Subject: six-axis arm for our loading cells

Hello,

We build loading cells for small machining centres. In each cell HSK 32 tool holders (DIN 69893) have to be moved between sloping shelves and the machine. We want our own compact six-axis machine tending arm with an air gripper for this, and expect to build 1,200 a year. The control cabinet is a separate job.

The arm carries a 2 kg holder with its tool. The wrist must get at least 750 mm from the upright turning axis. Shelves stand all round, so the arm should swing at least 210° to either side of straight ahead. Half a turn, loaded and at full reach, may take 1.2 s. The tool flange should come back to the same place within 0.05 mm.

Two fitters lift it into the cell, so 22 kg is the limit, gripper included. The cell is dry and indoors; IP30 is enough. Between foot and elbow nothing may hang outside, because it would catch on the shelves. If power or air fails, the arm must not sink and the holder must not drop. If an axis ever runs away at full speed into the end of its travel, we accept replacing a few cheap pieces, but not a new arm.

It stands on four M8 bolts on a 135 mm square. The tool flange is to be ISO 9409-1-31.5-4-M5, so that other grippers fit. Air is 5 bar.

Our production cost should stay under €6,500 without the cabinet. We turn, mill, grind, cut gears, weld, cut and fold sheet, plate and paint. Regular suppliers provide forgings, extrusions, sand, lost-wax and pressure die castings, plastic and rubber mouldings, circuit boards, cable sets, motors and gearing.

Please send us a layout with your reasons.

Kind regards

## Design

**What the reach and the load ask for**

The worst static case is the arm stretched out level with 2 kg in the fingers. The holder sits 145 mm beyond the wrist's bend axis. The worst dynamic case is a run-away at full speed into the end of an axis.

At 750 mm the elbow should still be bent, so that the hand can push a holder straight in. I choose an upper arm of 340, a forearm of 405 with its line 50 above the elbow, and a shoulder axis 95 in front of the waist. That gives 95 + 340 + √(405² + 50²) = 843 mm. At 750 mm, level with the shoulder, the elbow is still 58° from straight. With the shoulder directly over the waist, the same links would end at 748 mm, which is short even when straight.

**One arm beside the shoulder**

A forked upper arm would be stiff, but it would enclose both sides of the shoulder and elbow. A single arm on one side leaves the other side open for the motors and lets the elbow fold to 160°. The price is torsion, since the load hangs beside the arm.

The upper arm is therefore a closed box, 74 x 31 with 5 mm walls. Its torsion constant is about 340,000 mm⁴, against 5,000 for the same section left open. A crash torque of 350 N m bends it to about 22 MPa (350,000 / 15,900 mm³).

**Cables through the joints**

Nothing may hang outside below the elbow, so J1 to J3 need hollow reducers. J4 gets one too, which keeps the wrist's wires inside the forearm. Strain wave units have no backlash, which the 0.05 mm asks for, and each brings its own crossed roller bearing.

A normal servo in line with J2 or J3 would block the bore. These axes get frameless 200 W motors on hollow shafts, the same motor twice for cost. J4 has a frameless 50 W motor in line, because a 40 mm motor beside the 13 mm cable sleeve would reach 46.5 mm from the axis, and the 82 mm wide section ends at 41. At J1 the base has room, so a cheaper standard servo stands beside the axis and drives through a 40:40 belt.

The narrowest sleeve, at J4, is 10 mm inside. Only one 3 mm air tube goes through, and the valve sits on the forearm. Across J1 the bundle is free over 440 mm, so 240° of turn twists it 545° per metre.

**Torque, axis by axis**

No continuous rating exceeds the reducer's own, nor motor torque x ratio x 0.65 (0.7 at J6).

- J1: 40 N m rated, 82 peak. The stretched arm's inertia is estimated at 5.6 kg m², so 300°/s is reached in 0.36 s.
- J2: about 57 N m at rest, from the load (2 x 9.81 x 0.89 = 17.5) and the estimated weight of the links. A size 20 reducer gives 40 and fails. Size 25 at 160:1 gives 61, with 176 peak.
- J3: about 23.7 N m against 24 rated, 54 peak. This is the tightest axis.
- J4 and J5: about 3.4 N m against 7.8 and 5.
- J6: under 1 N m against 3.3.

The J5 motor lies across the forearm, 97 mm behind its axis, and drives through a belt. A motor on the axis would not fit beside the 46 mm wrist. The wrist's other side runs in a thin bearing on a hollow trunnion, through which the J6 leads pass.

**Stops that are used up**

A fixed dog and a fixed stop allow less than one turn in all, and the brief asks for 420°. A pin under the waist flange therefore drags a loose steel ring, whose own dog meets the stops. The waist gets ±240°.

At full speed J1 carries ½ x 5.6 x 5.24² = 77 J, and J2 about 25 J with the fall. Polyurethane takes about 1.3 J/cm³, so J2 alone would need 19 cm³ at each end. Instead, curved bars of soft aluminium are struck end-on and upset in their grooves. J2's bar is 1.3 cm³. All six bars are flat laser-cut pieces, replaced after a crash.

**Holding on without power**

J2, J3 and J5 have spring-applied brakes. At J2 the brake gives 0.7 x 160 = 112 N m, and at J3 70 N m. The gripper is closed by a spring when air fails. Its valve has a single coil and a spring return, and the outlet that has air when the current is off is piped to the gripper's closing side. A rib in each finger lies in the holder's groove, so friction alone does not carry it.

**How the pieces are made**

The base, shoulder, upper arm, elbow and forearm are hollow, with openings smaller than their rooms. Pressure dies cannot hold the sand cores this needs, and lost-wax castings of this size cost more. They are sand cast in A356 with 5 mm walls as the rule, then milled at the seats. Draft and core openings shape them, and the base's openings become its service hatches.

Round pieces such as the top plate, waist flange and motor housings are turned from 6061. The wrist body and hand plate are milled. Six covers are moulded in PC-ABS; at 1,200 a year they should repay their tools, which the costing must show. Flat covers, brackets and motor plates are laser-cut steel, which needs no tools of its own.

Reducers, motors, brakes, bearings, belts, valve and gripper are bought.

**Building and servicing it**

The drives of J2, J3 and J4 are built on the bench as cartridges. The J1 reducer goes into the base from above on its top plate, its motor from below. Then come shoulder, upper arm, elbow, forearm and wrist, each joined through a reducer's output. The harness is threaded after that and the covers close over it. A 4 mm gauge pin through both links sets the origin of J1 to J5, so no stop serves as a datum. The backup batteries come out with a rear cover.

**Check against the brief**

- Payload 2 kg: to be tested. By estimate every axis holds it at rest within its rating, but on estimated weights J2 has only about 7 % in hand and J3 about 1 %, and a tool whose centre lies outside the fingers can use that up, as can the brake that J6 still needs. The brief sets no limit to holds at full stretch, so J3 needs a larger reducer, and J2's torque must be worked out again from weighed links.
- Reach 750 mm: met, 843.
- Swing 210° each way: met, 240. The harness's twist life is to be tested.
- Half turn in 1.2 s: 180/300 + 0.36 = 0.96 s calculated; to be tested.
- Return within 0.05 mm: to be tested at the flange. The holder itself can float about 0.06 mm either way along its axis in the fingers.
- Mass 22 kg: estimated at 19.4 with hand and valve; the brakes, stops and larger reducer still to come must fit in the 2.6 kg left; to be weighed.
- IP30: to be tested.
- Nothing outside from foot to elbow: met. The hand's hoses do hang beside the forearm, and their spiral-wrapped loop allows J6 only about ±225°, so its range ends at ±210°.
- No sinking or dropping: missed for J4 and J6; the rest is to be tested. J2 and J3 hold by calculation; J5's brake must be ordered for at least 3.4 / (100 x 20/25) = 0.043 N m at the motor, as no torque is stated yet. J4 and J6 have no brakes: with the wrist bent sideways about 3.4 N m tries to roll J4, and about 0.7 N m can turn J6. Both need spring-applied brakes too, with their wires. Behind J6's motor there is no room for one, as the wrist's tail clears the forearm by only a few millimetres, so wrist or fork must grow; J3's larger reducer must be chosen with the brake's weight included, and J2's torque worked out again with both. The model that follows still lacks these brakes, J3's larger reducer, the spring force asked for below and the changes named in the next point, and it cannot be released until all of them are settled. The fingers' ribs catch the holder along its axis, but without friction their 30° flanks ask about 6 N a jaw of the spring (9.8 x tan 30°), the hand pointing down about 11 (9.8 x 12 / 10.6), and a slant between the two up to 12.5. A tool that reaches out of the fingers also tips the holder, and asks more. The gripper must be ordered with a guaranteed spring force, worked out for the longest tool and a stop from full speed, and not only for rest.
- Run-away: missed for J4 to J6, which have no hard stops; only the controller limits them, and a run-away there can tear the wiring. They need stops with crush bars as well. J5's range ends at -100°, because a hand turned over meets the valve near -110°, so its stop has 10° to work in on that side; J6's has 15° before its hoses are used up. J4 and J6 must then give up part of their range or get a dragged ring like the waist's. At J1 to J3 it isn't shown that the bars suffice: J1's 77 J alone ask 57 J/cm³ of its 1.35 cm³ bar, and the drives' push, the rotors' inertia and the shock on the reducers must still be worked in. J2, leaning back, stops less than 1° before the upper arm would meet the base, and if its drive keeps pushing, the arm can strike it. J2's range must end earlier there, or its bar be stronger; a crash test is due as well.
- Foot, flange and air: met, with 9 mm holes for M8 on a 135 mm square, four M5 on a 31.5 mm circle, and a gripper rated at 5 bar.
- HSK 32: met for size, as the open fingers clear the 32 mm flange by 17.5 - 16 = 1.5 mm a side.
- €6,500: not costed; parts, hours and moulding tools must be priced before release. Sand castings, laser-cut plates, the shared J2/J3 motor and standard servos at J1, J5 and J6 serve it.

design.py (build123d, millimetres) builds the pieces and their assembly, and ends with product, the parts list, where each made piece names the folder of its shop programs. Its other words: bodies: what moves as one, the first standing still; joins: how the copies of a body hold; joints: a tree, each at 0 in the pose drawn; stops: copies that meet at the end of a range; couples: gears, screws, belts and cables; followers: pushed along until they touch; order: each copy with the way it comes from, and how far; show: about six seconds of the product at work; stands: false if it is held, hung or bolted down; mounted: what a wall, door or bench holds; pushed: stays until it is moved on; carries: the load of its use; yearly: how many are made in a year; spec: the ratings, loads, sizes and flows of such a product; drives: what moves each axis; tools: tool points with their payload; harnesses: wires and cables with their ends, holds and runs, cut to length. Part 1 of 5:

FILE: design.py
"""Compact six-axis machine tending arm, 2 kg, with an air gripper for tool holders."""
import math
from collections import namedtuple
from functools import cache

from build123d import *


# ---------------------------------------------------------------- axes
SHOULDER_X, SHOULDER_Z = 95, 295
UPPER_ARM, ELBOW_OFFSET, FOREARM, WRIST = 340, 50, 405, 70
POSE = {"J1": 45, "J2": -35, "J3": 156.5, "J4": 0, "J5": -31.5, "J6": 0}
# Leaning back, J2 comes to rest in its buffer before the upper arm would meet the base's box, at every angle of the waist.
# The folded arm's hand can reach the shoulder. The hand turned over meets the valve near J5 -110, and its hoses allow J6 about 225 each way.
TRAVEL = {"J1": (-240, 240), "J2": (-100, 120), "J3": (0, 160), "J4": (-200, 200), "J5": (-100, 120), "J6": (-210, 210)}
OVERRUN = {"J1": 3, "J2": 0.5, "J3": 1}  # the buffers lie so many degrees past the range
# The buffers are crush bars of soft aluminium, struck end-on. Each stops the stretched and loaded arm from full speed once, and is then replaced.
BUFFER_THICK = 6
# Origins: J1 and J3 (at 90), J2, J4 and J5 (at 0) are set by a gauge pin through both links; J6 by a gauge from the wrist's side to the flange's pin hole.
ORIGIN_PIN = 4

# Each link's frame has x along the link and y along the shoulder's axis.
ON_BASE = Location()
ON_SHOULDER = Rot(0, 0, POSE["J1"])
ON_UPPER_ARM = ON_SHOULDER * Pos(SHOULDER_X, 0, SHOULDER_Z) * Rot(0, POSE["J2"] - 90, 0)
ON_ELBOW = ON_UPPER_ARM * Pos(UPPER_ARM, 0, 0) * Rot(0, POSE["J3"], 0)
ON_FOREARM = ON_ELBOW * Pos(0, 0, ELBOW_OFFSET) * Rot(POSE["J4"], 0, 0)
ON_WRIST = ON_FOREARM * Pos(FOREARM, 0, 0) * Rot(0, POSE["J5"], 0)
ON_HAND = ON_WRIST * Rot(POSE["J6"], 0, 0)
UP, DOWN, FRONT, BACK, FAR, NEAR = (Vector(v) for v in [(0, 0, 1), (0, 0, -1), (1, 0, 0), (-1, 0, 0), (0, 1, 0), (0, -1, 0)])


def bolt_circle(diameter, count, start=0, centre=(0, 0)):
    turns = [math.radians(start + 360 * k / count) for k in range(count)]
    return tuple((centre[0] + diameter / 2 * math.cos(t), centre[1] + diameter / 2 * math.sin(t)) for t in turns)


def corners(length, width, centre=(0, 0)):
    return tuple((centre[0] + u * length / 2, centre[1] + v * width / 2) for u, v in ((-1, -1), (1, -1), (1, 1), (-1, 1)))


def oblong(x0, x1, y0, y1, radius):
    """The four rounds (x, y, radius) of a rounded rectangle."""
    return [(x0 + radius, y0 + radius, radius), (x1 - radius, y0 + radius, radius), (x1 - radius, y1 - radius, radius), (x0 + radius, y1 - radius, radius)]


def facing(way, at=(0, 0, 0)):
    """The plane at a point that looks that way. Its x is the link's x, or the link's y on an end face."""
    across = FAR if abs(way.X) > 0.99 else FRONT - way * way.X
    return Plane(at, x_dir=across, z_dir=way)


def sunk(plane, depth):
    return plane.offset(-depth)


# Machined features. Each starts on a plane and goes down from it, but Faced clears the stock above it; spots are (x, y) in that plane.
CENTRE = ((0, 0),)
Faced = namedtuple("Faced", "plane size spots stock", defaults=(CENTRE, 3))
Pocket = namedtuple("Pocket", "plane size radius depth spots cored", defaults=(CENTRE, False))
Grooved = namedtuple("Grooved", "plane radius ends width depth spots", defaults=(CENTRE,))  # an arc between two angles, with round ends
Bored = namedtuple("Bored", "plane d depth cored fit spots", defaults=(0, False, CENTRE))  # fit: H7 with a lead-in
Counterbored = namedtuple("Counterbored", "plane d depth spots")
SpotFaced = namedtuple("SpotFaced", "plane d depth spots")  # a seat for screw heads inside a casting, reached through a hole
Drilled = namedtuple("Drilled", "plane d depth spots", defaults=(CENTRE,))
Reamed = namedtuple("Reamed", "plane d depth spots")
Tapped = namedtuple("Tapped", "plane d depth spots", defaults=(CENTRE,))

# ---------------------------------------------------------------- standards and shop sizes
PITCH = {2.5: 0.45, 3: 0.5, 4: 0.7, 5: 0.8, 8: 1.25, 10: 1}  # M10 is fine, for screw plugs
TAP_DRILL = {2.5: 2.05, 3: 2.5, 4: 3.3, 5: 4.2, 8: 6.8, 10: 9}
CLEARANCE = {2.5: 2.9, 3: 3.4, 4: 4.5, 5: 5.5, 8: 9}
CAP_HEAD = {2.5: (4.5, 2), 3: (5.5, 2.5), 4: (7, 3), 5: (8.5, 4), 8: (13, 6)}  # ISO 4762: head, key
BUTTON_HEAD = {3: (5.7, 1.65, 2), 4: (7.6, 2.2, 2.5)}  # ISO 7380: head, height, key
DRILL_POINT, TAP_RUN_OUT, REAM_RUN_OUT, REAM_STOCK = 140, 3, 1, 0.2  # degrees, pitches, mm, mm
LEAD_IN, SPIGOT_PLAY, GLUE_PLAY, PRESS, RUBBER_PRESS = 0.5, 0.04, 0.04, 0.04, 0.3
RING_FIT, SLIP_FIT = 0.01, 0.02  # each bearing is pressed on its turning ring only (k5 or N7); the other ring floats (H7 or g6)
KEY, KEY_DEPTH = (3, 6), 1.8  # parallel key DIN 6885 A 3 x 3 x 6
DRAFT = math.tan(math.radians(1.2))
WALL, STOCK, CORE_PRINT, CAST_FILLET = 5, 2.5, 22, 2.5  # castings
COVER_WALL, COVER_BOSS, SCREW_WELL, CAST_BOSS = 2.5, 8.8, 6.4, 11
SHEET = 1.5

# ---------------------------------------------------------------- drives
# The reducers are catalogue gear sets, cased to the robot maker's drawing.
# A reducer seats on z = 0 and its output looks up. flange: a diameter or (length, width); rim: its two faces; well: how deep its screws are sunk.
Reducer = namedtuple("Reducer", "flange rim screw bolts body depth face output out_screw out_bolts bore shaft hub hub_length well", defaults=(0,))
J1_GEAR = Reducer(95, (0, 8), 3, bolt_circle(84, 12), 74, 25.5, 19, 62, 4, bolt_circle(46, 8), 21, 26, 34, 6, 3.5)
J2_GEAR = Reducer(115, (0, 9), 4, bolt_circle(102, 12), 90, 27.5, 21, 76, 4, bolt_circle(57, 12, 15), 19, 24, 32, 9)
J3_GEAR = Reducer(84, (0, 7), 3, bolt_circle(74, 12), 64, 28.5, 20, 54, 3, bolt_circle(40, 12, 15), 19, 24, 32, 9)
J4_GEAR = Reducer((56, 56), (0, 7), 4, corners(45, 45), 54, 26, 19, 45, 3, bolt_circle(34, 8, 22.5), 14, 18, 24, 9)
J5_GEAR = Reducer((45, 45), (-4, 0), 3, corners(36, 36), 42, 7, 8.5, 30, 3, bolt_circle(18, 6), 0, 10, 6, 10)
J6_GEAR = Reducer((42, 52), (0, 6), 3, corners(26, 44), 38, 16, 13, 30, 3, bolt_circle(13, 4), 0, 12, 0, 0)
OUTPUT_PROUD, UNIT_GAP = 3, 0.3
CLOCK_PIN = (3, 8)  # clocks each link to its reducer's output
# A hardened pin in the flanges of J2 and J3 runs in a groove of the upper arm, between two buffers.
ArmStop = namedtuple("ArmStop", "pin depth width span")  # the groove's depth; a buffer's width, and its angle from the pin to the groove's end
ARM_STOPS = {J2_GEAR: ArmStop((10, 20), 6.5, 8, 30), J3_GEAR: ArmStop((8, 16), 6, 6, 40)}
STOP_PIN_PLAY, BUFFER_NOTCH = 0.5, 1.5  # from the pin to the reducer's case and the groove's wall; how deep it sits in a buffer's nose
STOP_PIN_TURN, ORIGIN_TURN = 105, 15  # both lie between two screws


def output_turn(joint, angle):
    """How far a reducer's output is turned in its case at that angle of the joint."""
    return {"J2": angle - 90, "J3": -angle, "J5": -angle}.get(joint, angle)


def flange_spot(gear, turn):
    return bolt_circle(2 * math.hypot(*gear.bolts[0]), 1, turn)


def stop_track(gear):
    """The radius on which a stop pin runs, and the width of its groove."""
    width = ARM_STOPS[gear].pin[0] + 2 * STOP_PIN_PLAY
    return (gear.body + width) / 2, width


def stop_pin_spot(gear):
    return bolt_circle(2 * stop_track(gear)[0], 1, STOP_PIN_TURN)


def clock_spot(gear, side=1):
    """Between two screws of the output; side is -1 on a plane that faces the output."""
    (x, y), count = gear.out_bolts[0], len(gear.out_bolts)
    return bolt_circle(2 * math.hypot(x, y), 1, side * (math.degrees(math.atan2(y, x)) + 180 - 180 / count))


# Frameless motors built in line behind J2, J3 and J4; z runs away from the reducer's back.
BuiltIn = namedtuple("BuiltIn", "housing bolts stator air_gap stack rotor_bore shaft bearing bore hub brake earth")
ARM_MOTOR = BuiltIn(63, bolt_circle(56.5, 4, 45), 50, 37, 20, 28, 25, 37, J2_GEAR.bore, J2_GEAR.hub, 14, (24, -14.5))
ROLL_MOTOR = BuiltIn(53, bolt_circle(46.5, 4, 45), 40, 30, 10, 23, 20, 32, J4_GEAR.bore, J4_GEAR.hub, 0, (22, 0))
MOTOR_PILOT, SOCKET_START, SOCKET_END, SOCKET_WALL, SET_SCREW_Z = 2, 2.5, 11.5, 4, 5.75
STACK_START, WINDING, BEARING_WIDTH, BEARING_FLOAT = 17, 4, 7, 2
WINDING_INSET, STATOR_SHOULDER = 2.5, 0.75  # the potted end windings stay 1.75 or more from the housing
HUB_KEY_Z, BRAKE_HUB_WALL, KEY_HOLE = 5, 3, 4
BRAKE_D, BRAKE_BOLTS, POSTS, POST_HEIGHT = 47, bolt_circle(42, 3), bolt_circle(42, 3, 60), 8
LEAD_HOLE, LEAD_GROOVE, LEAD_GROOVE_DEPTH = 6, (9, 22), 4.5  # the leads lie in the groove while the motor passes its reducer's seat
POLES = 10
CODE_D, CODE_LENGTH, CODE_FACE, CODE_GAP = 34.5, 6.2, 1.2, 1.3  # the encoder's code ring runs 0.4 from the chips under the board
BOARD, ENCODER_D, ENCODER_HOLE, POST_HOLE = 1.6, 50, 20, 2.7
ENCODER_PLUG, ENCODER_BUS = (17.5, 120), ["+24V", "GND", "VBAT", "SD_A", "SD_B", "SCREEN"]  # the plug's radius and angle; its pins, once in and once out
ENCODER_RAIL, ENCODER_AMPS = "+5V", 0.1  # each encoder board makes it from the bus, and gives it out on one more pin; what one encoder draws from it

# Bought servo motors: the flange's face lies on z = 0, the shaft looks up.
Servo = namedtuple("Servo", "frame stator brake encoder ear pilot screw bolts shaft shaft_length sockets")
J1_SERVO = Servo(60, 58, 0, 20, 6, 50, 4, bolt_circle(70, 4, 45), 11, 28, True)
J5_SERVO = Servo(40, 38, 21, 13, 6, 30, 4, bolt_circle(46, 2, 45), 8, 17, True)
J6_SERVO = Servo(25, 46, 0, 14, 4, 20, 2.5, bolt_circle(28, 2, 45), 5, 12, False)  # with leads in place of sockets
SERVO_PILOT, SOCKET_HEIGHT = 2.5, 7

# Round-tooth belts of 3 mm pitch: teeth of the reducer's pulley, of the motor's, and of the belt.
BELT_PITCH, BELT_WIDTH, BELT_BACK, BELT_LAND = 3, 6, 0.8, 0.38
BELT_TOOTH = [(0.35, 1.15), (0.8, 0.7), (0.98, 0)]
GROOVE_WIDTH, GROOVE_DEPTH, PULLEY_FACE = 2.1, 1.3, 7
J1_BELT, J5_BELT = (40, 40, 94), (20, 25, 87)


def pitch_radius(teeth):
    return teeth * BELT_PITCH / math.tau


def belt_centres(belt):
    straight = (belt[2] - (belt[0] + belt[1]) / 2) * BELT_PITCH / 2
    return straight - (pitch_radius(belt[0]) - pitch_radius(belt[1])) ** 2 / (2 * straight)


# Cable brackets stand on z = 0 with the bundle along z
BRACKET_HOLES = (J4_GEAR.out_bolts[0], J4_GEAR.out_bolts[-1])
BRACKET_BACK, BRACKET_TOE, BRACKET_WIDTH, BRACKET_THICK, TONGUE_WIDTH, TIE_DROP = 4.5, 19.5, 21, 2, 8, 7
SHORT_TONGUE = 20
# Inline plugs are Micro-Fit 3.0 wire-to-wire pairs, of so many rows and columns. The arm's half has panel ears, which snap into a window in 2 mm sheet.
MICRO_FIT_PITCH, MICRO_FIT_WALLS, MOTOR_PLUG = 3, 1.3, (2, 2)
WING_WIDTH, WING_PLUGS = 43, {"own": (-15.5, 13.5), "next": (15.5, 13.5)}  # the short bracket's wings take the plugs of its own motor and, in the elbow, of J4
SLEEVE_PLAY, SLEEVE_WALL, SLEEVE_FLANGE, SLEEVE_RIM = 1, 1.5, 2, 9
STEADY_HUB, STEADY_ARM, STEADY_THICK, STEADY_PLAY = 23, 6.2, 2, 0.2  # a plain bearing on the encoder's posts carries the sleeve's far end
CLIP_WALL, CLIP_WIDTH, CLIP_TAB = 1.2, 9, 6

# ---------------------------------------------------------------- base
FOOT, FOOT_HEIGHT, FOOT_BOLTS = 160, 40, corners(135, 135)  # the arm has no lifting eye: it is folded and carried by its base and upper arm
BASE_WIDTH, BASE_TOP = 112, 187
BASE_NOSE = [(0, 72), (18, 70), (40, 57), (BASE_WIDTH / 2, 37)]  # y, x of the front's facets
BASE_BLEND = 20  # from the sides into the front
BASE_RIB, BASE_RIB_HEIGHT = [(-100, 142, 4.5), (-40, 91, 4.5)], 1.5  # slants over each side
FRONT_COVER, FRONT_FLAP, FRONT_SCREW_EDGE = (115, 172), 15, 5  # from z, to z; its length on the outer facets; screws from its edges
FRONT_SCREWS_Z = (120, 154)  # the upper pair lies below the top plate's threads
BELT_WINDOW = (64, 126, 160)  # width, from z, to z
BASE_BACK = facing(BACK, (-160, 0, 0))
UNDERSIDE, BOTTOM_RECESS = facing(DOWN, (-44, 0, 0)), 4
BOTTOM_COVER, BOTTOM_SCREWS = (191, 100), corners(170, 91) + ((0, 45.5), (0, -45.5))
PANEL_SEAT, PANEL, PANEL_SCREWS = facing(BACK, (-160, 0, 57)), (98, 88), corners(86, 72)
BATTERY_SEAT, BATTERY_COVER, BATTERY_SCREWS = facing(BACK, (-160, 0, 140)), (98, 74), corners(86, 58)
WINDOW_MARGIN = (13, 9)  # a rear plate overlaps its window so far
BATTERY_BOARD, BATTERY_POSTS, CLINCH_HOLE = (68, 52), corners(60, 44), 4.2
CELL_PITCH, HOLDER_PEGS, PEG_D = 18, ((-23.25, 6), (23.25, -6)), 2.65  # two AA holders
Socket = namedtuple("Socket", "spot length poles")
POWER_SOCKET, SIGNAL_SOCKET, SOCKET_WIDTH = Socket((0, -21), 44, 20), Socket((0, 21), 36, 18), 16
AIR_INLET, UNION_D, SUPPLY_TUBE = (25, 0), 12, 4
PLATE_SEAT, PLATE_D, PLATE_HEIGHT, PLATE_SPIGOT, PLATE_BOLTS = facing(UP, (0, 0, 178)), 150, 25, (100, 3), bolt_circle(124, 4, 45) + bolt_circle(124, 2)
PLATE_TOP = PLATE_SEAT.offset(PLATE_HEIGHT)
RANGE_HOLES = bolt_circle(132, 2, 90)  # for bolts that narrow the waist's range
STOP_RADII, STOP_SPAN, STOP_HEIGHT = (60, 75), 20, 11
STOP_SCREWS = tuple(bolt_circle(sum(STOP_RADII), 1, turn)[0] for turn in (-STOP_SPAN, STOP_SPAN))
# The waist turns more than once round, so a pin under its flange drags a stop ring, whose dog runs between two buffers in a groove of the top plate
RING_SEAT, RING_BORE, RING_THICK, RING_PLAY = 101, 93, 8, 0.25
DOG_SPAN, DOG_GROOVE_R, DOG_GROOVE = 30, 56, 7  # its angle; the groove's outer radius and width
WAIST_PIN, WAIST_PIN_R, PIN_PRESS = (8, 22), 42, 0.03  # pressed right through the flange, flush with its top
RING_TRAVEL = TRAVEL["J1"][1] + OVERRUN["J1"] - 180 + DOG_SPAN / 2 + math.degrees(math.asin(WAIST_PIN[0] / 2 / WAIST_PIN_R))
RING_FLOOR = sunk(PLATE_TOP, RING_THICK + RING_PLAY)
BUFFER_SPAN, BUFFER_WIDTH, BUFFER_HEAD, BUFFER_HEAD_R = 60, 4, 7, 54  # a buffer's angle and width; the seat of the head that keys it, and that seat's radius
BUFFER_TURN = 180 - DOG_SPAN / 2 - RING_TRAVEL - BUFFER_SPAN  # from the base's front to each head
J1_ORIGIN_CIRCLE, J1_ORIGIN_TURN = 108, -80  # the gauge pin's hole in the collar
J1_SEAT = facing(UP, (0, 0, 186))
J1_INPUT = sunk(J1_SEAT, J1_GEAR.depth + J1_GEAR.hub_length)
PULLEY_BOLTS, PULLEY_HUB, PULLEY_RECESS = bolt_circle(27.5, 6), (42, 4.5), 3
HANGERS, HANGER_LENGTH = corners(62, 62), 35
J1_PLATE, J1_PLATE_THICK, BELT_SLOT = (-113, 39, 78), 4, 3  # from x, to x, width; travel that tightens a belt
J1_MOTOR_FACE = sunk(PLATE_SEAT, PLATE_SPIGOT[1] + HANGER_LENGTH + J1_PLATE_THICK)
J1_MOTOR_X = -belt_centres(J1_BELT)
J1_BELT_PLANE = sunk(J1_INPUT, PULLEY_HUB[1] - PULLEY_RECESS + PULLEY_FACE / 2)
CABLE_SLOT = 12  # lets the motor plate come off the harness sideways
EARTH_SCREW = (-42, -33)
STILT_SPOT, STILT_LENGTH = (J1_MOTOR_X, -34.5), 100  # a stilt sets the harness's clip low and far back, so that the bundle twists over more length

# ---------------------------------------------------------------- shoulder
COLLAR_D, COLLAR_SEAT, COLLAR_HEIGHT, COLLAR_SPIGOT = 116, facing(UP, (0, 0, 217)), 18, (62, 3)
OUTER_BOLTS, INNER_BOLTS = (tuple(bolt_circle(94, 1, turn)[0] for turn in turns) for turns in (range(100, 261, 32), (-25, 25)))
COLLAR_BOLTS, COLLAR_GRIP = OUTER_BOLTS + INNER_BOLTS, 12
PILLAR, PILLAR_GRIP = 12, 44  # the inner screws sit on ribs of the neck's walls, high enough to be spot faced through the roof
LUG_HOLE, LUG_BOLT, LUG_HEIGHT = ((-45, -44),), 8, 9
LUG = [(-50, -10, 4), (*LUG_HOLE[0], 8), (-14, -49, 4)]
HOOD_HEIGHT, HOOD_ROUND = 23, 10  # the collar's front half stands higher and is rounded over
NECK_WIDTH, DRUM_R = 76, 56.5
SHOULDER_SIDE = [(-42, 226, 6), (70, 228, 8), (SHOULDER_X, SHOULDER_Z, DRUM_R), (-42, 282, 6)]
SHOULDER_ROOM = [(-42, 232, 5), (68, 232, 5), (SHOULDER_X, SHOULDER_Z, DRUM_R - WALL), (-42, 274, 5)]
SLOPE = 27
SLOPE_WAY = UP.rotate(Axis.Y, -SLOPE)
SLOPE_FACE = facing(SLOPE_WAY, Vector(SHOULDER_X, 0, SHOULDER_Z) + SLOPE_WAY * DRUM_R)
NECK_HATCH = facing(SLOPE_WAY, SLOPE_FACE.from_local_coords((-94, 0)))
NECK_PLATE, NECK_SCREWS, HATCH_RECESS = (30, 48), corners(20, 38), 2.5
SHOULDER_LABEL = Pocket(SLOPE_FACE, (20, 42), 4.5, 1.8, [(0, 11)])
# Two screw plugs DIN 906 M10x1 shut the holes through which the collar's inner screws go in.
ROOF_PLUG, ROOF_PLUG_LENGTH, ROOF_PLUG_SEAT = 10, 8, facing(UP, (0, 0, 328))
J2_SEAT = facing(FAR, (SHOULDER_X, 42, SHOULDER_Z))
DRUM_SEAT = facing(NEAR, (SHOULDER_X, -62, SHOULDER_Z))
DRUM_ROOT, DRUM = [(0, 0, 55.3), (-75, 0, 21)], [(0, 0, 54.5), (-71, 1, 21)]
DRUM_COVER = [(0, DRUM, 0), (23, [(0, 0, 54), (-63, 1, 22)], 0), (44, [(3, -1, 39), (-57, -1, 7)], 0)]  # height, rounds, inset
DRUM_SCREWS, DRUM_GRIP = ((4, 49), (4, -49), (-56, 25), (-56, -24)), 24

# ---------------------------------------------------------------- upper arm
ARM_FACE, ARM_RIM, ARM_WIDTH = 59, 90, 74
J2_HUB_R, J3_HUB_R, HUB_BLEND, HUB_FLOOR = 62.5, 51.5, 30, 9
BLEND_Z = ARM_WIDTH / 2 + HUB_BLEND
ARM_SIDE = [(0, 0, J2_HUB_R), (66, -BLEND_Z, -HUB_BLEND), (UPPER_ARM - 49, -BLEND_Z, -HUB_BLEND), (UPPER_ARM, 0, J3_HUB_R),
            (UPPER_ARM - 49, BLEND_Z, -HUB_BLEND), (66, BLEND_Z, -HUB_BLEND)]
ARM_SEAT = facing(FAR, (0, ARM_RIM, 0))
ARM_COVER = [(0, ARM_SIDE, 0), (6, ARM_SIDE, 0.15), (14, ARM_SIDE, 9)]
ARM_SCREWS = bolt_circle(115, 3)[1:] + corners(150, 64, (178, 0)) + bolt_circle(93, 3, 180, (UPPER_ARM, 0))[1:]
ARM_GRIP = 6
HUB_PADS = [oblong(58, 90, -21, 21, 5), [(262, 10, 4), (291, -22, 4), (291, 10, 4)]]
PAD_HEIGHT = 6
DECK_X = (56, UPPER_ARM - 36)  # a cast deck closes the arm to a box from hub to hub
ARM_CLIP, ARM_CLIPS_X = 8, (100, 240)
ARM_EARTH = (ARM_CLIPS_X[0], -10)

# ---------------------------------------------------------------- elbow and forearm
BEAM_WIDTH, BEAM_HEIGHT, BEAM_FLAT, BEAM_CHAMFER = 82, 70, 60, 8
BARREL_R, SNOUT_END, SEAM = 52, 154.5, 1
J3_SEAT = facing(FAR, (0, 42, 0))
J4_SEAT = facing(FRONT, (138, 0, ELBOW_OFFSET))
ELBOW_SEAT = facing(NEAR, (0, -46, 0))
ELBOW_DRUM = [(0, 0, 50), (44, 42, 26)]
ELBOW_COVER = [(0, ELBOW_DRUM, 0), (20, ELBOW_DRUM, 0.6), (44, [(0, 0, 34), (38, 41, 9)], 0)]
ELBOW_SCREWS, ELBOW_GRIP = ((-28, 35), (60, 27), (34, -29)), 19
J2_CABLE_TURN, J3_CABLE_TURN, J4_LEAD_TURN = 180, 60, 90  # where each motor's cable side points
HEAD_HATCH, HEAD_PLATE, HEAD_SCREWS = facing(UP, (32, 0, ELBOW_OFFSET + BEAM_HEIGHT / 2)), (84, 52), corners(74, 42)
LABEL_RECESS = Pocket(facing(DOWN, (116, 0, ELBOW_OFFSET - BEAM_HEIGHT / 2)), (42, 24), 4, 1.8)
SNOUT_THREADS = ((137, ELBOW_OFFSET + 15),)  # for a user's brackets, shut by screws
BELLY_THREADS = ((-27, 5),)  # one more, behind the label
CHAMFER_WAY = Vector(0, -BEAM_CHAMFER, -(BEAM_WIDTH - BEAM_FLAT) / 2).normalized()
CHAMFER_FACE = facing(CHAMFER_WAY, (0, -(BEAM_WIDTH + BEAM_FLAT) / 4, ELBOW_OFFSET - (BEAM_HEIGHT - BEAM_CHAMFER) / 2))
CHAMFER_THREADS, SPOT_FACE = ((91, 0), (149, 0)), 1.2

FOREARM_BACK, FOREARM_WALL = facing(BACK, (SNOUT_END + SEAM, 0, 0)), 8
FOREARM_LUG, FOREARM_LUG_WIDTH = [(155, -38, 3), (166, -38, 3), (175, -31, 3), (155, -31, 3)], 28  # cast under its rear end
COVERS_X, CROTCH_X, FORK_GAP = 240, 340, 48
FORK_END = [(345, -5, 30), (FOREARM + 17, -21, 11), (FOREARM - 20, 0, 51), (FOREARM + 17, 21, 11), (345, 5, 30)]
FORK_SIDE = [(COVERS_X + 4, -31, 4), *FORK_END, (COVERS_X + 4, 31, 4)]
NEAR_CHEEK, FAR_CHEEK = facing(NEAR, (0, -BEAM_FLAT / 2, 0)), facing(FAR, (0, BEAM_FLAT / 2, 0))
CABLE_CROWN = [(COVERS_X + 5.5, -23, 4), (345, 3, 30), (FOREARM + 21, -19, 4), (FOREARM - 20, 0, 48.5), (FOREARM + 21, 19, 4), (345, -3, 30), (COVERS_X + 5.5, 23, 4)]
CABLE_COVER = [(0, FORK_SIDE, 0.6), (2, FORK_SIDE, 0.7), (11.5, CABLE_CROWN, 0)]
BULGE = [(8, oblong(258, 346, -28.5, 28.5, 6)), (17, oblong(282, 338, -24.5, 24.5, 5))]  # over the J5 encoder
BELT_COVER = [(0, FORK_SIDE, 0.6), (12, FORK_SIDE, 0.9), (21, CABLE_CROWN, 0)]
FORK_SCREWS, CABLE_GRIP, BELT_GRIP = corners(84, 58, (310, 0)), 4, 14
FORK_WINDOW = oblong(254, 333, -23, 23, 5)
SIDE_HATCH, SIDE_PLATE, SIDE_SCREWS = facing(NEAR, (202, -BEAM_WIDTH / 2, -1)), (70, 47), corners(60, 37)
J5_SEAT = facing(NEAR, (FOREARM, BEAM_FLAT / 2, 0))
J5_MOTOR_FACE = facing(FAR, (FOREARM - belt_centres(J5_BELT), BEAM_FLAT / 2, 0))
J5_PLATE, J5_PLATE_THICK, J5_PLATE_SCREWS = (54, 62), 4, corners(38, 53)
J5_BELT_PLANE = facing(FAR, (FOREARM, 42, 0))
# The trunnion finds its place from the bearing in the wrist before its flange is screwed to the cheek
SUPPORT_BEARING, SUPPORT_DEPTH = (25, 32, 4), 3.5
TRUNNION_BORE, TRUNNION_FLANGE, TRUNNION_SCREWS, TRUNNION_FLOAT = 20, (41, 2), bolt_circle(34, 4, 45), 1
CROTCH, DRIVER_HOLE = facing(FRONT, (CROTCH_X, 0, 0)), 42  # the J4 output screws are spot faced and driven through it
J4_ORIGIN, J5_ORIGIN = ((-32, 0),), ((15, 21.5),)
FOREARM_EARTH = (249, -12)
CHEEK_CLIP, CHEEK_CLIP_SCREW = 4, ((366, -12),)  # J6's leads leave their flat coil round the J5 axis at a tangent
# A channel on the far cheek holds the forearm's four inline plugs in its web, and the harness on its tongue, on the J4 axis
PLUG_PANEL_SEAT, PLUG_PANEL_WIDTH, PLUG_PANEL_SCREWS = facing(BACK, (260, 0, 0)), 2 * BRACKET_WIDTH, ((248.5, -12), (248.5, 12))
PLUG_PANEL_FOOT, PLUG_PANEL_TONGUE, PLUG_PANEL_END = 16, 41, -6  # the lengths of its two legs, and the tongue's outer face
PANEL_PLUGS = {"J6 motor": ((2, 3), (7.5, 12)), "J6 encoder": ((2, 4), (18.5, 9)), "Valve coil": ((2, 1), (7.5, -12)), "Hand sensor": ((1, 3), (18.5, -9))}  # no two alike
DECK_SEAT = facing(UP, (0, 0, BEAM_HEIGHT / 2 - 2))  # the level of the seats on the forearm's top
VALVE_SEAT, VALVE, VALVE_SCREWS = facing(UP, DECK_SEAT.origin + (311, -12)), (40, 16, 20), ((-4, 0), (14, 3))
VALVE_LEADS, VALVE_BUSH_DEPTH = ((-13, 0),), 2.2  # they go down through a bush in the valve's seat
GROMMET_SPOT, GROMMET_HOLE, GROMMET_BORE = (258, -10), 8, 4.5  # for the supply hose
# The hand's line pulls on neither fittings nor plug: a gland grips its sensor cable, and a clip on a post grips its two hoses.
GLAND_SPOT, GLAND_THREAD, GLAND_FLATS, GLAND_HEIGHT, SENSOR_CABLE = (276, -16), (8, 6), 11, 14, 3.2
HOSE_POST_SPOT, HOSE_CLIP, HOSE_CLIP_TURN = (337, -25), 6, 130

# ---------------------------------------------------------------- wrist and hand
WRIST_WIDTH, WRIST_HEIGHT, WRIST_CORNER = 46, 62, 7
TAIL_SEAT, J6_SEAT = facing(BACK, (-20, 0, 0)), facing(FRONT, (44, 0, 0))
TAIL = oblong(-WRIST_WIDTH / 2, WRIST_WIDTH / 2, -WRIST_HEIGHT / 2, WRIST_HEIGHT / 2, WRIST_CORNER)
TAIL_COVER = [(0, TAIL, 0), (26, TAIL, 0.7), (38, oblong(-16, 16, -22, 22, 6), 0)]
TAIL_SCREWS, TAIL_GRIP = ((0, 25.5), (0, -25.5)), 24
WRIST_GRIP, WRIST_WELL = 4.5, 25  # wall under the J5 output screws, and the bore round their heads
TOOL_FACE = facing(FRONT, (WRIST, 0, 0))
# ISO 9409-1-31.5-4-M5
TOOL_D, TOOL_RECESS, TOOL_BOLTS, TOOL_PIN, PIN_D = 40, (20, 8), bolt_circle(31.5, 4, 45), bolt_circle(31.5, 1, 90), 5
PIN_DEPTH, DOWEL_LENGTH = 6, 10
HAND_THICK, HAND_WIDTH, HAND_DROP, HAND_CORNER, HAND_SPIGOT = 8, 46, 46, 6, 3
HAND_SIDE = [(HAND_WIDTH / 2 - HAND_CORNER, HAND_CORNER - HAND_DROP, HAND_CORNER), (HAND_WIDTH / 2 - 3, -5, 3), (10, 13, 8)]  # it narrows beside the flange
HAND_PLATE = HAND_SIDE + [(-x, y, radius) for x, y, radius in HAND_SIDE[::-1]]
GRIPPER_SEAT = facing(FRONT, (WRIST + HAND_THICK, 0, -32.5))
GRIPPER, GRIPPER_SCREWS = (44, 26, 36), corners(35, 17)
JAW, JAW_X, JAW_STROKE, JAW_SCREWS = (8, 12, 12), 9.5, 6, ((-3, 0), (3, 0))
JAW_SEAT, JAW_CHAMFER = 2, 1.2  # a pocket so deep in each finger fits the jaw's ground flanks (H7/h6) and bears on its end
JAW_SPARE, JAW_FORCE = 0.5, 70  # stroke that a jaw has left when its finger bears on the holder; newtons
# The fingers close round the flange of a holder HSK 32 (DIN 69893), and a rib lies in its 60 degree gripper groove
HOLDER_D, HOLDER_GROOVE_ROOT, HOLDER_GROOVE_APEX, HOLDER_GROOVE_ANGLE = 32, 26.5, 25, 60
RIB_TIP_PLAY, RIB_FLANK_PLAY = 0.35, 0.1  # radial
FINGER, FINGER_TAPER, GRIP_REACH = (9, 20, 44), (6, 12), 25  # from the screws to the holder's axis
HAND_CLIP, HAND_CLIP_SCREW, HAND_CLIP_TILT = 8, ((-4, 5),), 50  # the hand's line leaves sideways, well behind the holder
SENSOR = (14, 4, 6)
PLUG_SEAT = facing(DOWN, (WRIST + HAND_THICK / 2, 0, -HAND_DROP))  # the sensor's plug lies far enough forward to clear the fork
PLUG_BRACKET_SCREWS, PLUG_EYE = ((20.5, -6.5), (20.5, 6.5)), 16
PLUG_TILT, PLUG_D, PLUG_LENGTH = 15, 11, 38


# ================================================================ shapes that several pieces share
def outline(rounds, inset=0):
    """A face bounded by arcs (x, y, radius), anticlockwise, and their tangents. A negative radius is a hollow."""
    normals = []
    for (x0, y0, r0), (x1, y1, r1) in zip(rounds, rounds[1:] + rounds[:1]):
        turn = math.atan2(y1 - y0, x1 - x0) - math.acos((r0 - r1) / math.hypot(x1 - x0, y1 - y0))
        normals.append(Vector(math.cos(turn), math.sin(turn)))
    arcs = []
    for (x, y, full), before, after in zip(rounds, normals[-1:] + normals, normals):
        radius = full - inset if full < 0 else max(full - inset, 3)
        centre = Vector(x, y) - (before + after) * ((radius - full + inset) / (1 + before.dot(after)) if radius != full - inset else 0)
        arcs.append((centre + before * radius, centre + after * radius, Vector(-before.Y, before.X)))
    with BuildSketch() as sketch:
        with BuildLine():
            for (start, end, heading), following in zip(arcs, arcs[1:] + arcs[:1]):
                TangentArc(start, end, tangent=heading)
                Line(end, following[0])
        make_face()
    return sketch.face()


def lofted(plane, levels, edges=()):
    """A solid through outlines (height, face) over a plane; edges: (height, radius) of the rims that are rounded."""
    with BuildPart() as body:
        loft([plane.offset(height) * face for height, face in levels], ruled=True)
        for height, radius in edges:
            level = plane.offset(height)
            fillet([e for e in body.edges() if all(abs(level.to_local_coords(e @ t).Z) < 1e-4 for t in (0, 0.5, 1))], radius)
    return body.part


def slab(rounds, width, inset=0, edge=0):
    """A side outline given a width, with draft both ways from the parting at y = 0."""
    levels = [(y, outline(rounds, inset + abs(y) * DRAFT)) for y in (-width / 2, 0, width / 2)]
    return lofted(Plane.XZ, levels, [(y, edge) for y in (-width / 2, width / 2) if edge])


def tapered(plane, rounds, low, high, inset=0):
    """An outline on a plane, drawn from low to high; it narrows upward by the draft."""
    return lofted(plane, [(h, outline(rounds, inset + h * DRAFT)) for h in (low, high)])


def bosses(plane, spots, d, low, high):
    """Round bosses, d across on the plane, that narrow upward by the draft."""
    with BuildPart() as group:
        with Locations(plane.offset(low)), Locations(*spots):
            Cone(d / 2 - low * DRAFT, d / 2 - high * DRAFT, high - low, align=STANDING)
    return group.part


def rods(plane, d, low, high, spots=CENTRE):
    with BuildPart() as group:
        with BuildSketch(plane.offset(low)), Locations(*spots):
            Circle(d / 2)
        extrude(amount=high - low)
    return group.part


def blocks(plane, size, low, high, spots=CENTRE, radius=0):
    with BuildPart() as group:
        with BuildSketch(plane.offset(low)), Locations(*spots):
            RectangleRounded(*size, radius) if radius else Rectangle(*size)
        extrude(amount=high - low)
    return group.part


def arc_slot(radius, ends, width):
    with BuildSketch() as sketch:
        with BuildLine(mode=Mode.PRIVATE) as middle:
            CenterArc((0, 0), radius, ends[0], ends[1] - ends[0])
        SlotArc(middle.edge(), width)
    return sketch.face()


def hexagon(across_flats, low, high):
    with BuildPart() as prism:
        with BuildSketch(Plane.XY.offset(low)):
            RegularPolygon(across_flats / 2, 6, major_radius=False)
        extrude(amount=high - low)
    return prism.part


def revolved(points):
    """A half section (radius, z) turned about z."""
    with BuildPart() as body:
        with BuildSketch(Plane.XZ):
            Polygon(*points, align=None)
        revolve(axis=Axis.Z)
    return body.part


STANDING = (Align.CENTER, Align.CENTER, Align.MIN)
XY = Plane.XY
Turned = namedtuple("Turned", "start outside inside edge", defaults=(LEAD_IN,))  # steps: (diameter, z at which it ends)


def stepped(start, steps, edge, side):
    """The line (radius, z) of turned steps with their corners chamfered; side is 1 outside and -1 in a bore."""
    line = []
    for k, (d, end) in enumerate(steps):
        first, last = (not 0 <= n < len(steps) or side * (d - steps[n][0]) > 3 * edge for n in (k - 1, k + 1))
        line += [(d / 2 - side * edge, start), (d / 2, start + edge)] if first else [(d / 2, start)]
        line += [(d / 2, end - edge), (d / 2 - side * edge, end)] if last else [(d / 2, end)]
        start = end
    return line


def turned(shape):
    return revolved(stepped(shape.start, shape.outside, shape.edge, 1) + stepped(shape.start, shape.inside, shape.edge, -1)[::-1])


def drill_point(d):
    return d / 2 / math.tan(math.radians(DRILL_POINT / 2))


def pilot_hole(cut):
    """Diameter and full depth of the drill that makes a hole, or goes before its tap or reamer."""
    if isinstance(cut, Tapped):
        return TAP_DRILL[cut.d], cut.depth + TAP_RUN_OUT * PITCH[cut.d]
    if isinstance(cut, Reamed):
        return round(cut.d - REAM_STOCK, 1), cut.depth + REAM_RUN_OUT
    return cut.d, cut.depth


def hole_section(cut):
    r = cut.d / 2
    if isinstance(cut, Bored) and cut.fit:
        return [(0, 0), (r + LEAD_IN, 0), (r, -LEAD_IN), (r, -cut.depth), (0, -cut.depth)]
    if isinstance(cut, (Bored, Counterbored, SpotFaced)):
        return [(0, 0), (r, 0), (r, -cut.depth), (0, -cut.depth)]
    d, depth = pilot_hole(cut)
    below = [(d / 2, -cut.depth), (d / 2, -depth)] if d < cut.d else []
    return [(0, 0), (r, 0), (r, -cut.depth), *below, (0, -depth - drill_point(d))]


def machined(blank, cuts):
    """A blank with its faces, pockets, bores and holes cut, in the order listed."""
    with BuildPart() as piece:
        add(blank)
        for cut in cuts:
            if isinstance(cut, Faced):
                add(blocks(cut.plane, cut.size, 0, cut.stock, cut.spots), mode=Mode.SUBTRACT)
            elif isinstance(cut, Pocket):
                add(blocks(cut.plane, cut.size, -cut.depth, 0, cut.spots, cut.radius), mode=Mode.SUBTRACT)
            elif isinstance(cut, Grooved):
                extrude(cut.plane * arc_slot(cut.radius, cut.ends, cut.width), cut.depth, dir=-cut.plane.z_dir, mode=Mode.SUBTRACT)
            else:
                hole = revolved(hole_section(cut))
                with Locations(cut.plane), Locations(*cut.spots):
                    add(hole, mode=Mode.SUBTRACT)
    return piece.part


def casting(skin, cores):
    with BuildPart() as raw:
        add(skin)
        for core in cores:
            add(core, mode=Mode.SUBTRACT)
    return raw.part


def hatch(plane, plate, screws, window, recess=HATCH_RECESS):
    """The recess, window and threads for a service plate."""
    floor = sunk(plane, recess)
    return [Pocket(plane.offset(0.5), (plate[0] + 1, plate[1] + 1), 4.5, recess + 0.5), Pocket(floor, window, 4.5, 7), Tapped(floor, 3, 7, screws)]


def cover(levels, screws, grip, edge, bulge=()):
    """A moulded cover with its rim on z = 0: a wall, a chamfer and a flat crown, with sunk screws on full-depth bosses."""
    (_, rim, rim_inset), (knee_z, knee, knee_inset), (top_z, crown, crown_inset) = levels
    inner = [(-1, outline(rim, rim_inset + COVER_WALL)), (knee_z - 1, outline(knee, knee_inset + COVER_WALL)),
             (top_z - COVER_WALL, outline(crown, crown_inset + (2.3 if crown is CABLE_CROWN else 1.3)))]
    with BuildPart() as room:
        add(lofted(XY, inner))
        if bulge:
            add(lofted(XY, [(z - COVER_WALL, outline(rounds, 2.2)) for z, rounds in bulge]))
        add(bosses(facing(DOWN), [(x, -y) for x, y in screws], COVER_BOSS, -top_z, 2), mode=Mode.SUBTRACT)
    with BuildPart() as shell:
        add(lofted(XY, [(z, outline(rounds, inset)) for z, rounds, inset in levels], [(top_z, edge)] + [(knee_z, edge)] * (knee_z > 15)))
        if bulge:
            add(lofted(XY, [(z, outline(rounds)) for z, rounds in bulge], [(bulge[-1][0], edge)]))
        add(room.part, mode=Mode.SUBTRACT)
        well = revolved([(0, 0), (CLEARANCE[3] / 2, 0), (CLEARANCE[3] / 2 + grip * DRAFT / 2, grip), (SCREW_WELL / 2, grip),
                         (SCREW_WELL / 2 + top_z * DRAFT, grip + top_z), (0, grip + top_z)])
        with Locations(*screws):
            add(well, mode=Mode.SUBTRACT)
    return shell.part


def plate(size, screws, holes=(), windows=()):
    """A flat sheet plate on M3 screws; holes: (d, spots); windows: (size, spot)."""
    with BuildPart() as sheet:
        with BuildSketch():
            RectangleRounded(*size, 4)
            for d, spots in [(CLEARANCE[3], screws), *holes]:
                with Locations(*spots):
                    Circle(d / 2, mode=Mode.SUBTRACT)
            for window, spot in windows:
                with Locations(spot):
                    RectangleRounded(*window, 2, mode=Mode.SUBTRACT)
        extrude(amount=SHEET)
    return sheet.part


def sleeve_bore(gear):
    return gear.bore - SLEEVE_PLAY - 2 * SLEEVE_WALL


def output_seat(mouth, gear, pilot_depth, wall):
    """A link's pilot for a reducer's output, with the recess for the sleeve's flange and the holes for its nose, the screws and the pin."""
    face = sunk(mouth, pilot_depth)
    return [Bored(mouth, gear.output, pilot_depth, fit=True), Bored(face, gear.bore + SLEEVE_RIM + 0.2, SLEEVE_FLANGE),
            Drilled(sunk(face, SLEEVE_FLANGE), gear.bore - SLEEVE_PLAY / 2, wall + 1), Drilled(face, CLEARANCE[gear.out_screw], wall + 3, gear.out_bolts),
            Reamed(face, CLOCK_PIN[0], CLOCK_PIN[1] / 2 + 0.5, clock_spot(gear, -1))]


def clip_reach(d):
    """From a P-clip's screw to the middle of its loop."""
    return d / 2 + CLIP_TAB


# ================================================================ base
def base_side(nose):
    back, step = BASE_BACK.origin.X - STOCK, PLATE_SEAT.origin.Z + STOCK
    return [(back + 6, 3, 6), (nose - 4, 1, 4), (nose - 4, step - 3, 4), (-52, step + 7, -6), (-66, BASE_TOP - 5, 6), (back + 8, BASE_TOP - 7, 8)]


def base_room(nose):
    back = BASE_BACK.origin.X + 8
    return [(back + 5, 16, 5), (nose - 11, 16, 5), (nose - 11, 162, 5), (-74, 173, -6), (-90, BASE_TOP - 9, 5), (back + 5, BASE_TOP - 9, 5)]


def faceted(side, facets):
    across = [(-y, nose) for y, nose in facets[:0:-1]] + facets
    return lofted(Plane.XZ, [(y, outline(side(nose), abs(y) * DRAFT)) for y, nose in across])


def base_plan(inset):
    """Rounds the corners between the sides and the outer facets."""
    inner, corner = (Vector(x - y * DRAFT, y) for y, x in BASE_NOSE[-2:])
    along = (inner - corner).normalized()
    centre = corner - Vector(BASE_BLEND * math.tan(math.radians(along.get_angle(FRONT) / 2)), BASE_BLEND)
    nose, back = centre - along * (centre.Y / along.Y), BASE_BACK.origin.X - BASE_BLEND
    rounds = [(x, y, BASE_BLEND) for x, y in ((back, -centre.Y), (centre.X, -centre.Y), (nose.X, 0), (centre.X, centre.Y), (back, centre.Y))]
    return lofted(XY, [(z, outline(rounds, inset - 0.1)) for z in (-CORE_PRINT, BASE_TOP + CORE_PRINT)])


@cache
def base_skin():
    with BuildPart() as skin:
        add(faceted(base_side, BASE_NOSE))
        add(base_plan(0), mode=Mode.INTERSECT)
        add(slab(BASE_RIB, BASE_WIDTH + 2 * BASE_RIB_HEIGHT, edge=1))
        add(slab(oblong(-FOOT / 2 - 1, FOOT / 2 + 1, -3.5, FOOT_HEIGHT + 3.5, 6), FOOT, edge=3))
    return skin.part


@cache
def base_cores():
    back, middle, length = BASE_BACK.origin.X, UNDERSIDE.origin.X, BOTTOM_COVER[0] - 17
    with BuildPart() as core:
        add(faceted(base_room, BASE_NOSE[:-1] + [(BASE_WIDTH / 2 - WALL, 43)]))
        add(base_plan(WALL), mode=Mode.INTERSECT)
        add(slab(oblong(middle - length / 2, middle + length / 2, -CORE_PRINT, 20, 4), BOTTOM_COVER[1] - 18))
        for seat, size in ((PANEL_SEAT, PANEL), (BATTERY_SEAT, BATTERY_COVER)):
            half = size[1] / 2 - WINDOW_MARGIN[1]
            add(slab(oblong(back - CORE_PRINT, back + 16, seat.origin.Z - half, seat.origin.Z + half, 4), size[0] - 2 * WINDOW_MARGIN[0]))
        add(slab(oblong(BASE_NOSE[-1][1], BASE_NOSE[0][1] + CORE_PRINT, *BELT_WINDOW[1:], 4), BELT_WINDOW[0]))
        add(slab(oblong(-58, 58, -CORE_PRINT - 2, -0.5, 4), FOOT - 6))
        for side in (-1, 1):  # pockets under the foot
            add(blocks(XY, (100, 17), -10, FOOT_HEIGHT - WALL, [(0, side * (FOOT + BASE_WIDTH - 10) / 4)], 5))
    return [core.part]


def front_line(out):
    """The front cover's line in plan, so far outside the cast facets, from its left edge to its right."""
    half = [Vector(x - y * DRAFT, y) for y, x in BASE_NOSE]
    half[-1] = half[-2] + (half[-1] - half[-2]).normalized() * FRONT_FLAP
    points = half[:0:-1] + [Vector(point.X, -point.Y) for point in half]
    normals = [UP.cross(b - a).normalized() for a, b in zip(points, points[1:])]
    return [point + (m + n) * (out / (1 + m.dot(n))) for point, m, n in zip(points, normals[:1] + normals, normals + normals[-1:])]


def front_flaps():
    """The two outer facets, each with its origin on the line of the cover's screws, at half its height."""
    line = front_line(0)
    for edge, bend, side in ((line[0], line[1], 1), (line[-1], line[-2], -1)):
        along = (bend - edge).normalized()
        yield Plane(edge + along * FRONT_SCREW_EDGE + UP * (sum(FRONT_COVER) / 2), x_dir=UP, z_dir=UP.cross(along) * side)


FRONT_SCREWS, FRONT_GAP = [(z - sum(FRONT_COVER) / 2, 0) for z in FRONT_SCREWS_Z], 0.04
FRONT_THREADS = [Tapped(flap, 3, 9, FRONT_SCREWS) for flap in front_flaps()]
BACK_FACE = Faced(facing(BACK, (BASE_BACK.origin.X, 0, BASE_TOP / 2)), (BASE_WIDTH + 4, BASE_TOP + 10), stock=4.5)
BACK_THREADS = [Tapped(PANEL_SEAT, 3, 10.5, PANEL_SCREWS), Tapped(BATTERY_SEAT, 3, 10.5, BATTERY_SCREWS)]

BASE_CUTS = [
    Faced(UNDERSIDE, (256, FOOT + 4), stock=4),
    Pocket(UNDERSIDE, (BOTTOM_COVER[0] + 1, BOTTOM_COVER[1] + 1), 4.5, BOTTOM_RECESS),
    Tapped(sunk(UNDERSIDE, BOTTOM_RECESS), 3, 10.5, BOTTOM_SCREWS),
    Drilled(facing(DOWN), CLEARANCE[8], FOOT_HEIGHT + 3, FOOT_BOLTS),
    Bored(PLATE_SEAT.offset(11), PLATE_D + 1, 11, cored=PLATE_SPIGOT[0] - 30),
    Bored(PLATE_SEAT, PLATE_SPIGOT[0], 13, cored=PLATE_SPIGOT[0] - 2 * STOCK, fit=True),
    Tapped(PLATE_SEAT, 5, 16, PLATE_BOLTS),
    BACK_FACE,
    *BACK_THREADS,
    *FRONT_THREADS,
    # seats of the four foot bolts, cut from the sides
    *[Pocket(facing(way, way * (FOOT / 2) + UP * (FOOT_HEIGHT + 10)), (34, 20), 6.5, 22, [(x, 0) for x, _ in FOOT_BOLTS[:2]]) for way in (NEAR, FAR)],
]


def base_throat():
    return rods(PLATE_SEAT, PLATE_SPIGOT[0] - 2 * STOCK, -20, CORE_PRINT)


def make_base():
    return machined(casting(base_skin(), [*base_cores(), base_throat()]), BASE_CUTS)


def make_front_cover():
    inner, outer = front_line(FRONT_GAP), front_line(FRONT_GAP + SHEET)
    with BuildPart() as sheet:
        with BuildSketch(XY.offset(FRONT_COVER[0])) as section:
            Polygon(*inner, *outer[::-1], align=None)
            for line, radius in ((inner, SHEET), (outer, 2 * SHEET)):
                fillet([section.vertices().sort_by_distance(bend)[0] for bend in line[1:-1]], radius)
        extrude(amount=FRONT_COVER[1] - FRONT_COVER[0], dir=UP)
        add([rods(flap, CLEARANCE[3], 0, 2 * SHEET, FRONT_SCREWS) for flap in front_flaps()], mode=Mode.SUBTRACT)
    return sheet.part


def make_bottom_cover():
    return plate(BOTTOM_COVER, BOTTOM_SCREWS)


def socket_screws(socket, centre=(0, 0)):
    return bolt_circle(socket.length + 12, 2, 0, centre)


def make_connector_panel():
    sockets = (POWER_SOCKET, SIGNAL_SOCKET)
    return plate(PANEL, PANEL_SCREWS, [(UNION_D + 0.2, [AIR_INLET])] + [(CLEARANCE[3], socket_screws(s, s.spot)) for s in sockets],
                 [((s.length + 0.6, SOCKET_WIDTH + 0.6), s.spot) for s in sockets])


def make_battery_cover():
    return plate(BATTERY_COVER, BATTERY_SCREWS, [(CLINCH_HOLE, BATTERY_POSTS)])


def make_battery_board():
    with BuildPart() as board:
        with BuildSketch():
            Rectangle(*BATTERY_BOARD)
            with Locations(*BATTERY_POSTS):
                Circle(1.6, mode=Mode.SUBTRACT)
            with GridLocations(0, CELL_PITCH, 1, 2), Locations(*HOLDER_PEGS):
                Circle(PEG_D / 2, mode=Mode.SUBTRACT)
        extrude(amount=BOARD)
    return board.part


PLATE_GRIP = 16
TOP_PLATE = Turned(PLATE_SEAT.origin.Z - PLATE_SPIGOT[1], [(PLATE_SPIGOT[0] - SPIGOT_PLAY, PLATE_SEAT.origin.Z), (PLATE_D, PLATE_TOP.origin.Z)],
                   [(J1_GEAR.body, J1_SEAT.origin.Z), (J1_GEAR.flange + 1, RING_FLOOR.origin.Z), (RING_SEAT, PLATE_TOP.origin.Z)], 1)
DOG_ENDS = (180 - DOG_SPAN / 2, 180 + DOG_SPAN / 2)
BUFFER_HEADS = tuple(bolt_circle(2 * BUFFER_HEAD_R, 1, side * BUFFER_TURN)[0] for side in (1, -1))
TOP_PLATE_CUTS = [
    Drilled(PLATE_TOP, CLEARANCE[5], PLATE_HEIGHT + 1, PLATE_BOLTS),
    Counterbored(PLATE_TOP, 9.5, PLATE_HEIGHT - PLATE_GRIP, PLATE_BOLTS),
    Tapped(PLATE_TOP, 5, 10, RANGE_HOLES),
    Tapped(PLATE_TOP, 5, 12, STOP_SCREWS),
    Grooved(PLATE_TOP, DOG_GROOVE_R - DOG_GROOVE / 2, (BUFFER_TURN + 0.5, 359.5 - BUFFER_TURN), DOG_GROOVE, RING_THICK + RING_PLAY),
    Bored(PLATE_TOP, BUFFER_HEAD + GLUE_PLAY, RING_THICK + RING_PLAY, spots=BUFFER_HEADS),
    Reamed(PLATE_TOP, ORIGIN_PIN, 6, bolt_circle(J1_ORIGIN_CIRCLE, 1, J1_ORIGIN_TURN + 90)),
    Tapped(J1_SEAT, 3, 12, J1_GEAR.bolts),
    Tapped(J1_SEAT, 4, 12.5, HANGERS),
]


def make_top_plate():
    return machined(turned(TOP_PLATE), TOP_PLATE_CUTS)


def make_stop_ring():
    """The dog slides between the reducer's case and the groove's wall, and passes the blow from the pin to a buffer. The ring shuts the buffers in."""
    with BuildPart() as ring:
        with BuildSketch():
            Polygon((0, 0), *(bolt_circle(2 * RING_SEAT, 1, turn)[0] for turn in DOG_ENDS), align=None)
            Circle(DOG_GROOVE_R - RING_PLAY, mode=Mode.INTERSECT)
            Circle(J1_GEAR.body / 2 + RING_PLAY, mode=Mode.SUBTRACT)
        extrude(amount=RING_THICK)
        with BuildSketch():
            Circle(RING_SEAT / 2 - RING_PLAY)
            Circle(RING_BORE / 2, mode=Mode.SUBTRACT)
        extrude(amount=RING_THICK)
    return ring.part


def make_j1_buffer():
    """A curved bar that is struck on its free end and swells into its greased groove; only its head is glued."""
    outside = DOG_GROOVE_R - RING_PLAY
    with BuildPart() as buffer:
        with BuildSketch():
            Polygon((0, 0), *(bolt_circle(2 * RING_SEAT, 1, turn)[0] for turn in (0, BUFFER_SPAN)), align=None)
            Circle(outside, mode=Mode.INTERSECT)
            Circle(outside - BUFFER_WIDTH, mode=Mode.SUBTRACT)
            with Locations((BUFFER_HEAD_R, 0)):
                Circle((BUFFER_HEAD - RING_PLAY) / 2)
        extrude(amount=BUFFER_THICK)
    return buffer.part


STOP_GRIP = 6
STOP_CUTS = [Drilled(XY.offset(STOP_HEIGHT), CLEARANCE[5], STOP_HEIGHT + 1, STOP_SCREWS), Counterbored(XY.offset(STOP_HEIGHT), 9.5, STOP_HEIGHT - STOP_GRIP, STOP_SCREWS)]


def stop_outline():
    return arc_slot(sum(STOP_RADII) / 2, (-STOP_SPAN, STOP_SPAN), STOP_RADII[1] - STOP_RADII[0])


def make_stop_block():
    """The collar's lug passes over it; a cell that asks for less than a full turn of the waist adds an M8 bolt in the lug, which meets it."""
    with BuildPart() as block:
        extrude(stop_outline(), STOP_HEIGHT, dir=UP)
    return machined(block.part, STOP_CUTS)


def motor_plate(rounds, thickness, servo, motor_x, screw, slots, cable_way=0):
    with BuildPart() as blank:
        with BuildSketch():
            add(outline(rounds))
            with Locations((motor_x, 0)):
                Circle(servo.pilot / 2 + 0.15, mode=Mode.SUBTRACT)
            with Locations(*slots):
                SlotCenterToCenter(BELT_SLOT, CLEARANCE[screw], mode=Mode.SUBTRACT)
            if cable_way:
                Circle(cable_way / 2, mode=Mode.SUBTRACT)
                Rectangle(CABLE_SLOT, J1_PLATE[2], align=(Align.CENTER, Align.MAX), mode=Mode.SUBTRACT)
        extrude(amount=thickness)
    return blank.part


J1_MOTOR_BOLTS = tuple((x + J1_MOTOR_X, y) for x, y in J1_SERVO.bolts)
J1_PLATE_CUTS = [Tapped(XY.offset(J1_PLATE_THICK), 4, 6, (*J1_MOTOR_BOLTS, EARTH_SCREW, STILT_SPOT))]
J5_PLATE_CUTS = [Tapped(XY.offset(J5_PLATE_THICK), 4, 6, J5_SERVO.bolts)]


def j1_plate_blank():
    x0, x1, width = J1_PLATE
    return motor_plate(oblong(x0, x1, -width / 2, width / 2, 6), J1_PLATE_THICK, J1_SERVO, J1_MOTOR_X, 4, HANGERS, J1_GEAR.bore + 3)


def j5_plate_blank():
    length, width = J5_PLATE
    return motor_plate(oblong(-length / 2, length / 2, -width / 2, width / 2, 4), J5_PLATE_THICK, J5_SERVO, 0, 3, J5_PLATE_SCREWS)


def make_j1_motor_plate():
    return machined(j1_plate_blank(), J1_PLATE_CUTS)


def make_j5_motor_plate():
    return machined(j5_plate_blank(), J5_PLATE_CUTS)


def tip_radius(teeth):
    return pitch_radius(teeth) - BELT_LAND


def grooves(teeth, low, high):
    with BuildPart() as gaps:
        with BuildSketch(XY.offset(low)), PolarLocations(tip_radius(teeth) - GROOVE_DEPTH + GROOVE_WIDTH, teeth):
            SlotOverall(2 * GROOVE_WIDTH, GROOVE_WIDTH)
        extrude(amount=high - low)
    return gaps.part


PULLEY_STEP = PULLEY_HUB[1] - PULLEY_RECESS
PULLEY_END = PULLEY_STEP + PULLEY_FACE
WAIST_PULLEY = Turned(-PULLEY_RECESS, [(PULLEY_HUB[0], PULLEY_STEP), (2 * tip_radius(J1_BELT[0]), PULLEY_END)], [(J1_GEAR.hub, 0), (J1_GEAR.bore, PULLEY_END)], 0.3)
WAIST_PULLEY_CUTS = [Drilled(XY.offset(PULLEY_END), CLEARANCE[3], PULLEY_END + 0.5, PULLEY_BOLTS)]


def make_waist_pulley():
    with BuildPart() as pulley:
        add(turned(WAIST_PULLEY))
        add(grooves(J1_BELT[0], PULLEY_STEP, PULLEY_END), mode=Mode.SUBTRACT)
    return machined(pulley.part, WAIST_PULLEY_CUTS)


J1_OUTPUT, WAIST_TOP, WAIST_GRIP = J1_SEAT.offset(J1_GEAR.face), COLLAR_SEAT.offset(COLLAR_SPIGOT[1]), 9
WAIST_FLANGE = Turned(J1_OUTPUT.origin.Z - 1.5, [(COLLAR_D, COLLAR_SEAT.origin.Z), (COLLAR_SPIGOT[0] - SPIGOT_PLAY, WAIST_TOP.origin.Z)],
                      [(J1_GEAR.output, J1_OUTPUT.origin.Z), (J1_GEAR.bore + SLEEVE_RIM + 0.2, J1_OUTPUT.origin.Z + SLEEVE_FLANGE), (J1_GEAR.bore - SLEEVE_PLAY / 2, WAIST_TOP.origin.Z)])
WAIST_HEIGHT, WAIST_UNDERSIDE = WAIST_TOP.origin.Z - J1_OUTPUT.origin.Z, facing(DOWN, (0, 0, WAIST_FLANGE.start))
WAIST_THROUGH = COLLAR_SEAT.origin.Z - WAIST_FLANGE.start + 0.5
WAIST_FLANGE_CUTS = [
    Drilled(WAIST_TOP, CLEARANCE[4], WAIST_HEIGHT + 0.5, J1_GEAR.out_bolts),
    Counterbored(WAIST_TOP, 8, WAIST_HEIGHT - WAIST_GRIP, J1_GEAR.out_bolts),
    Tapped(COLLAR_SEAT, 5, 15.5, COLLAR_BOLTS),
    Reamed(facing(DOWN, J1_OUTPUT.origin), CLOCK_PIN[0], CLOCK_PIN[1] / 2 + 0.5, clock_spot(J1_GEAR, -1)),
    Reamed(WAIST_UNDERSIDE, WAIST_PIN[0] - PIN_PRESS, WAIST_THROUGH, [(WAIST_PIN_R, 0)]),
    Reamed(WAIST_UNDERSIDE, ORIGIN_PIN, WAIST_THROUGH, bolt_circle(J1_ORIGIN_CIRCLE, 1, -J1_ORIGIN_TURN)),
]


def make_waist_flange():
    return machined(turned(WAIST_FLANGE), WAIST_FLANGE_CUTS)


# ================================================================ shoulder
def neck_plan(radius):
    """Rounds the back of the neck about the waist's axis."""
    return lofted(XY, [(z, outline([(0, 0, radius), (2 * SHOULDER_X, 0, radius + 5)])) for z in (PLATE_TOP.origin.Z, SHOULDER_Z + 2 * DRUM_R)])


def collar_wedge(height):
    """Gives the collar's level faces their draft."""
    return slab(oblong(-COLLAR_D, COLLAR_D, COLLAR_SEAT.origin.Z - STOCK, COLLAR_SEAT.origin.Z + height + 0.5, 5), COLLAR_D + 10)
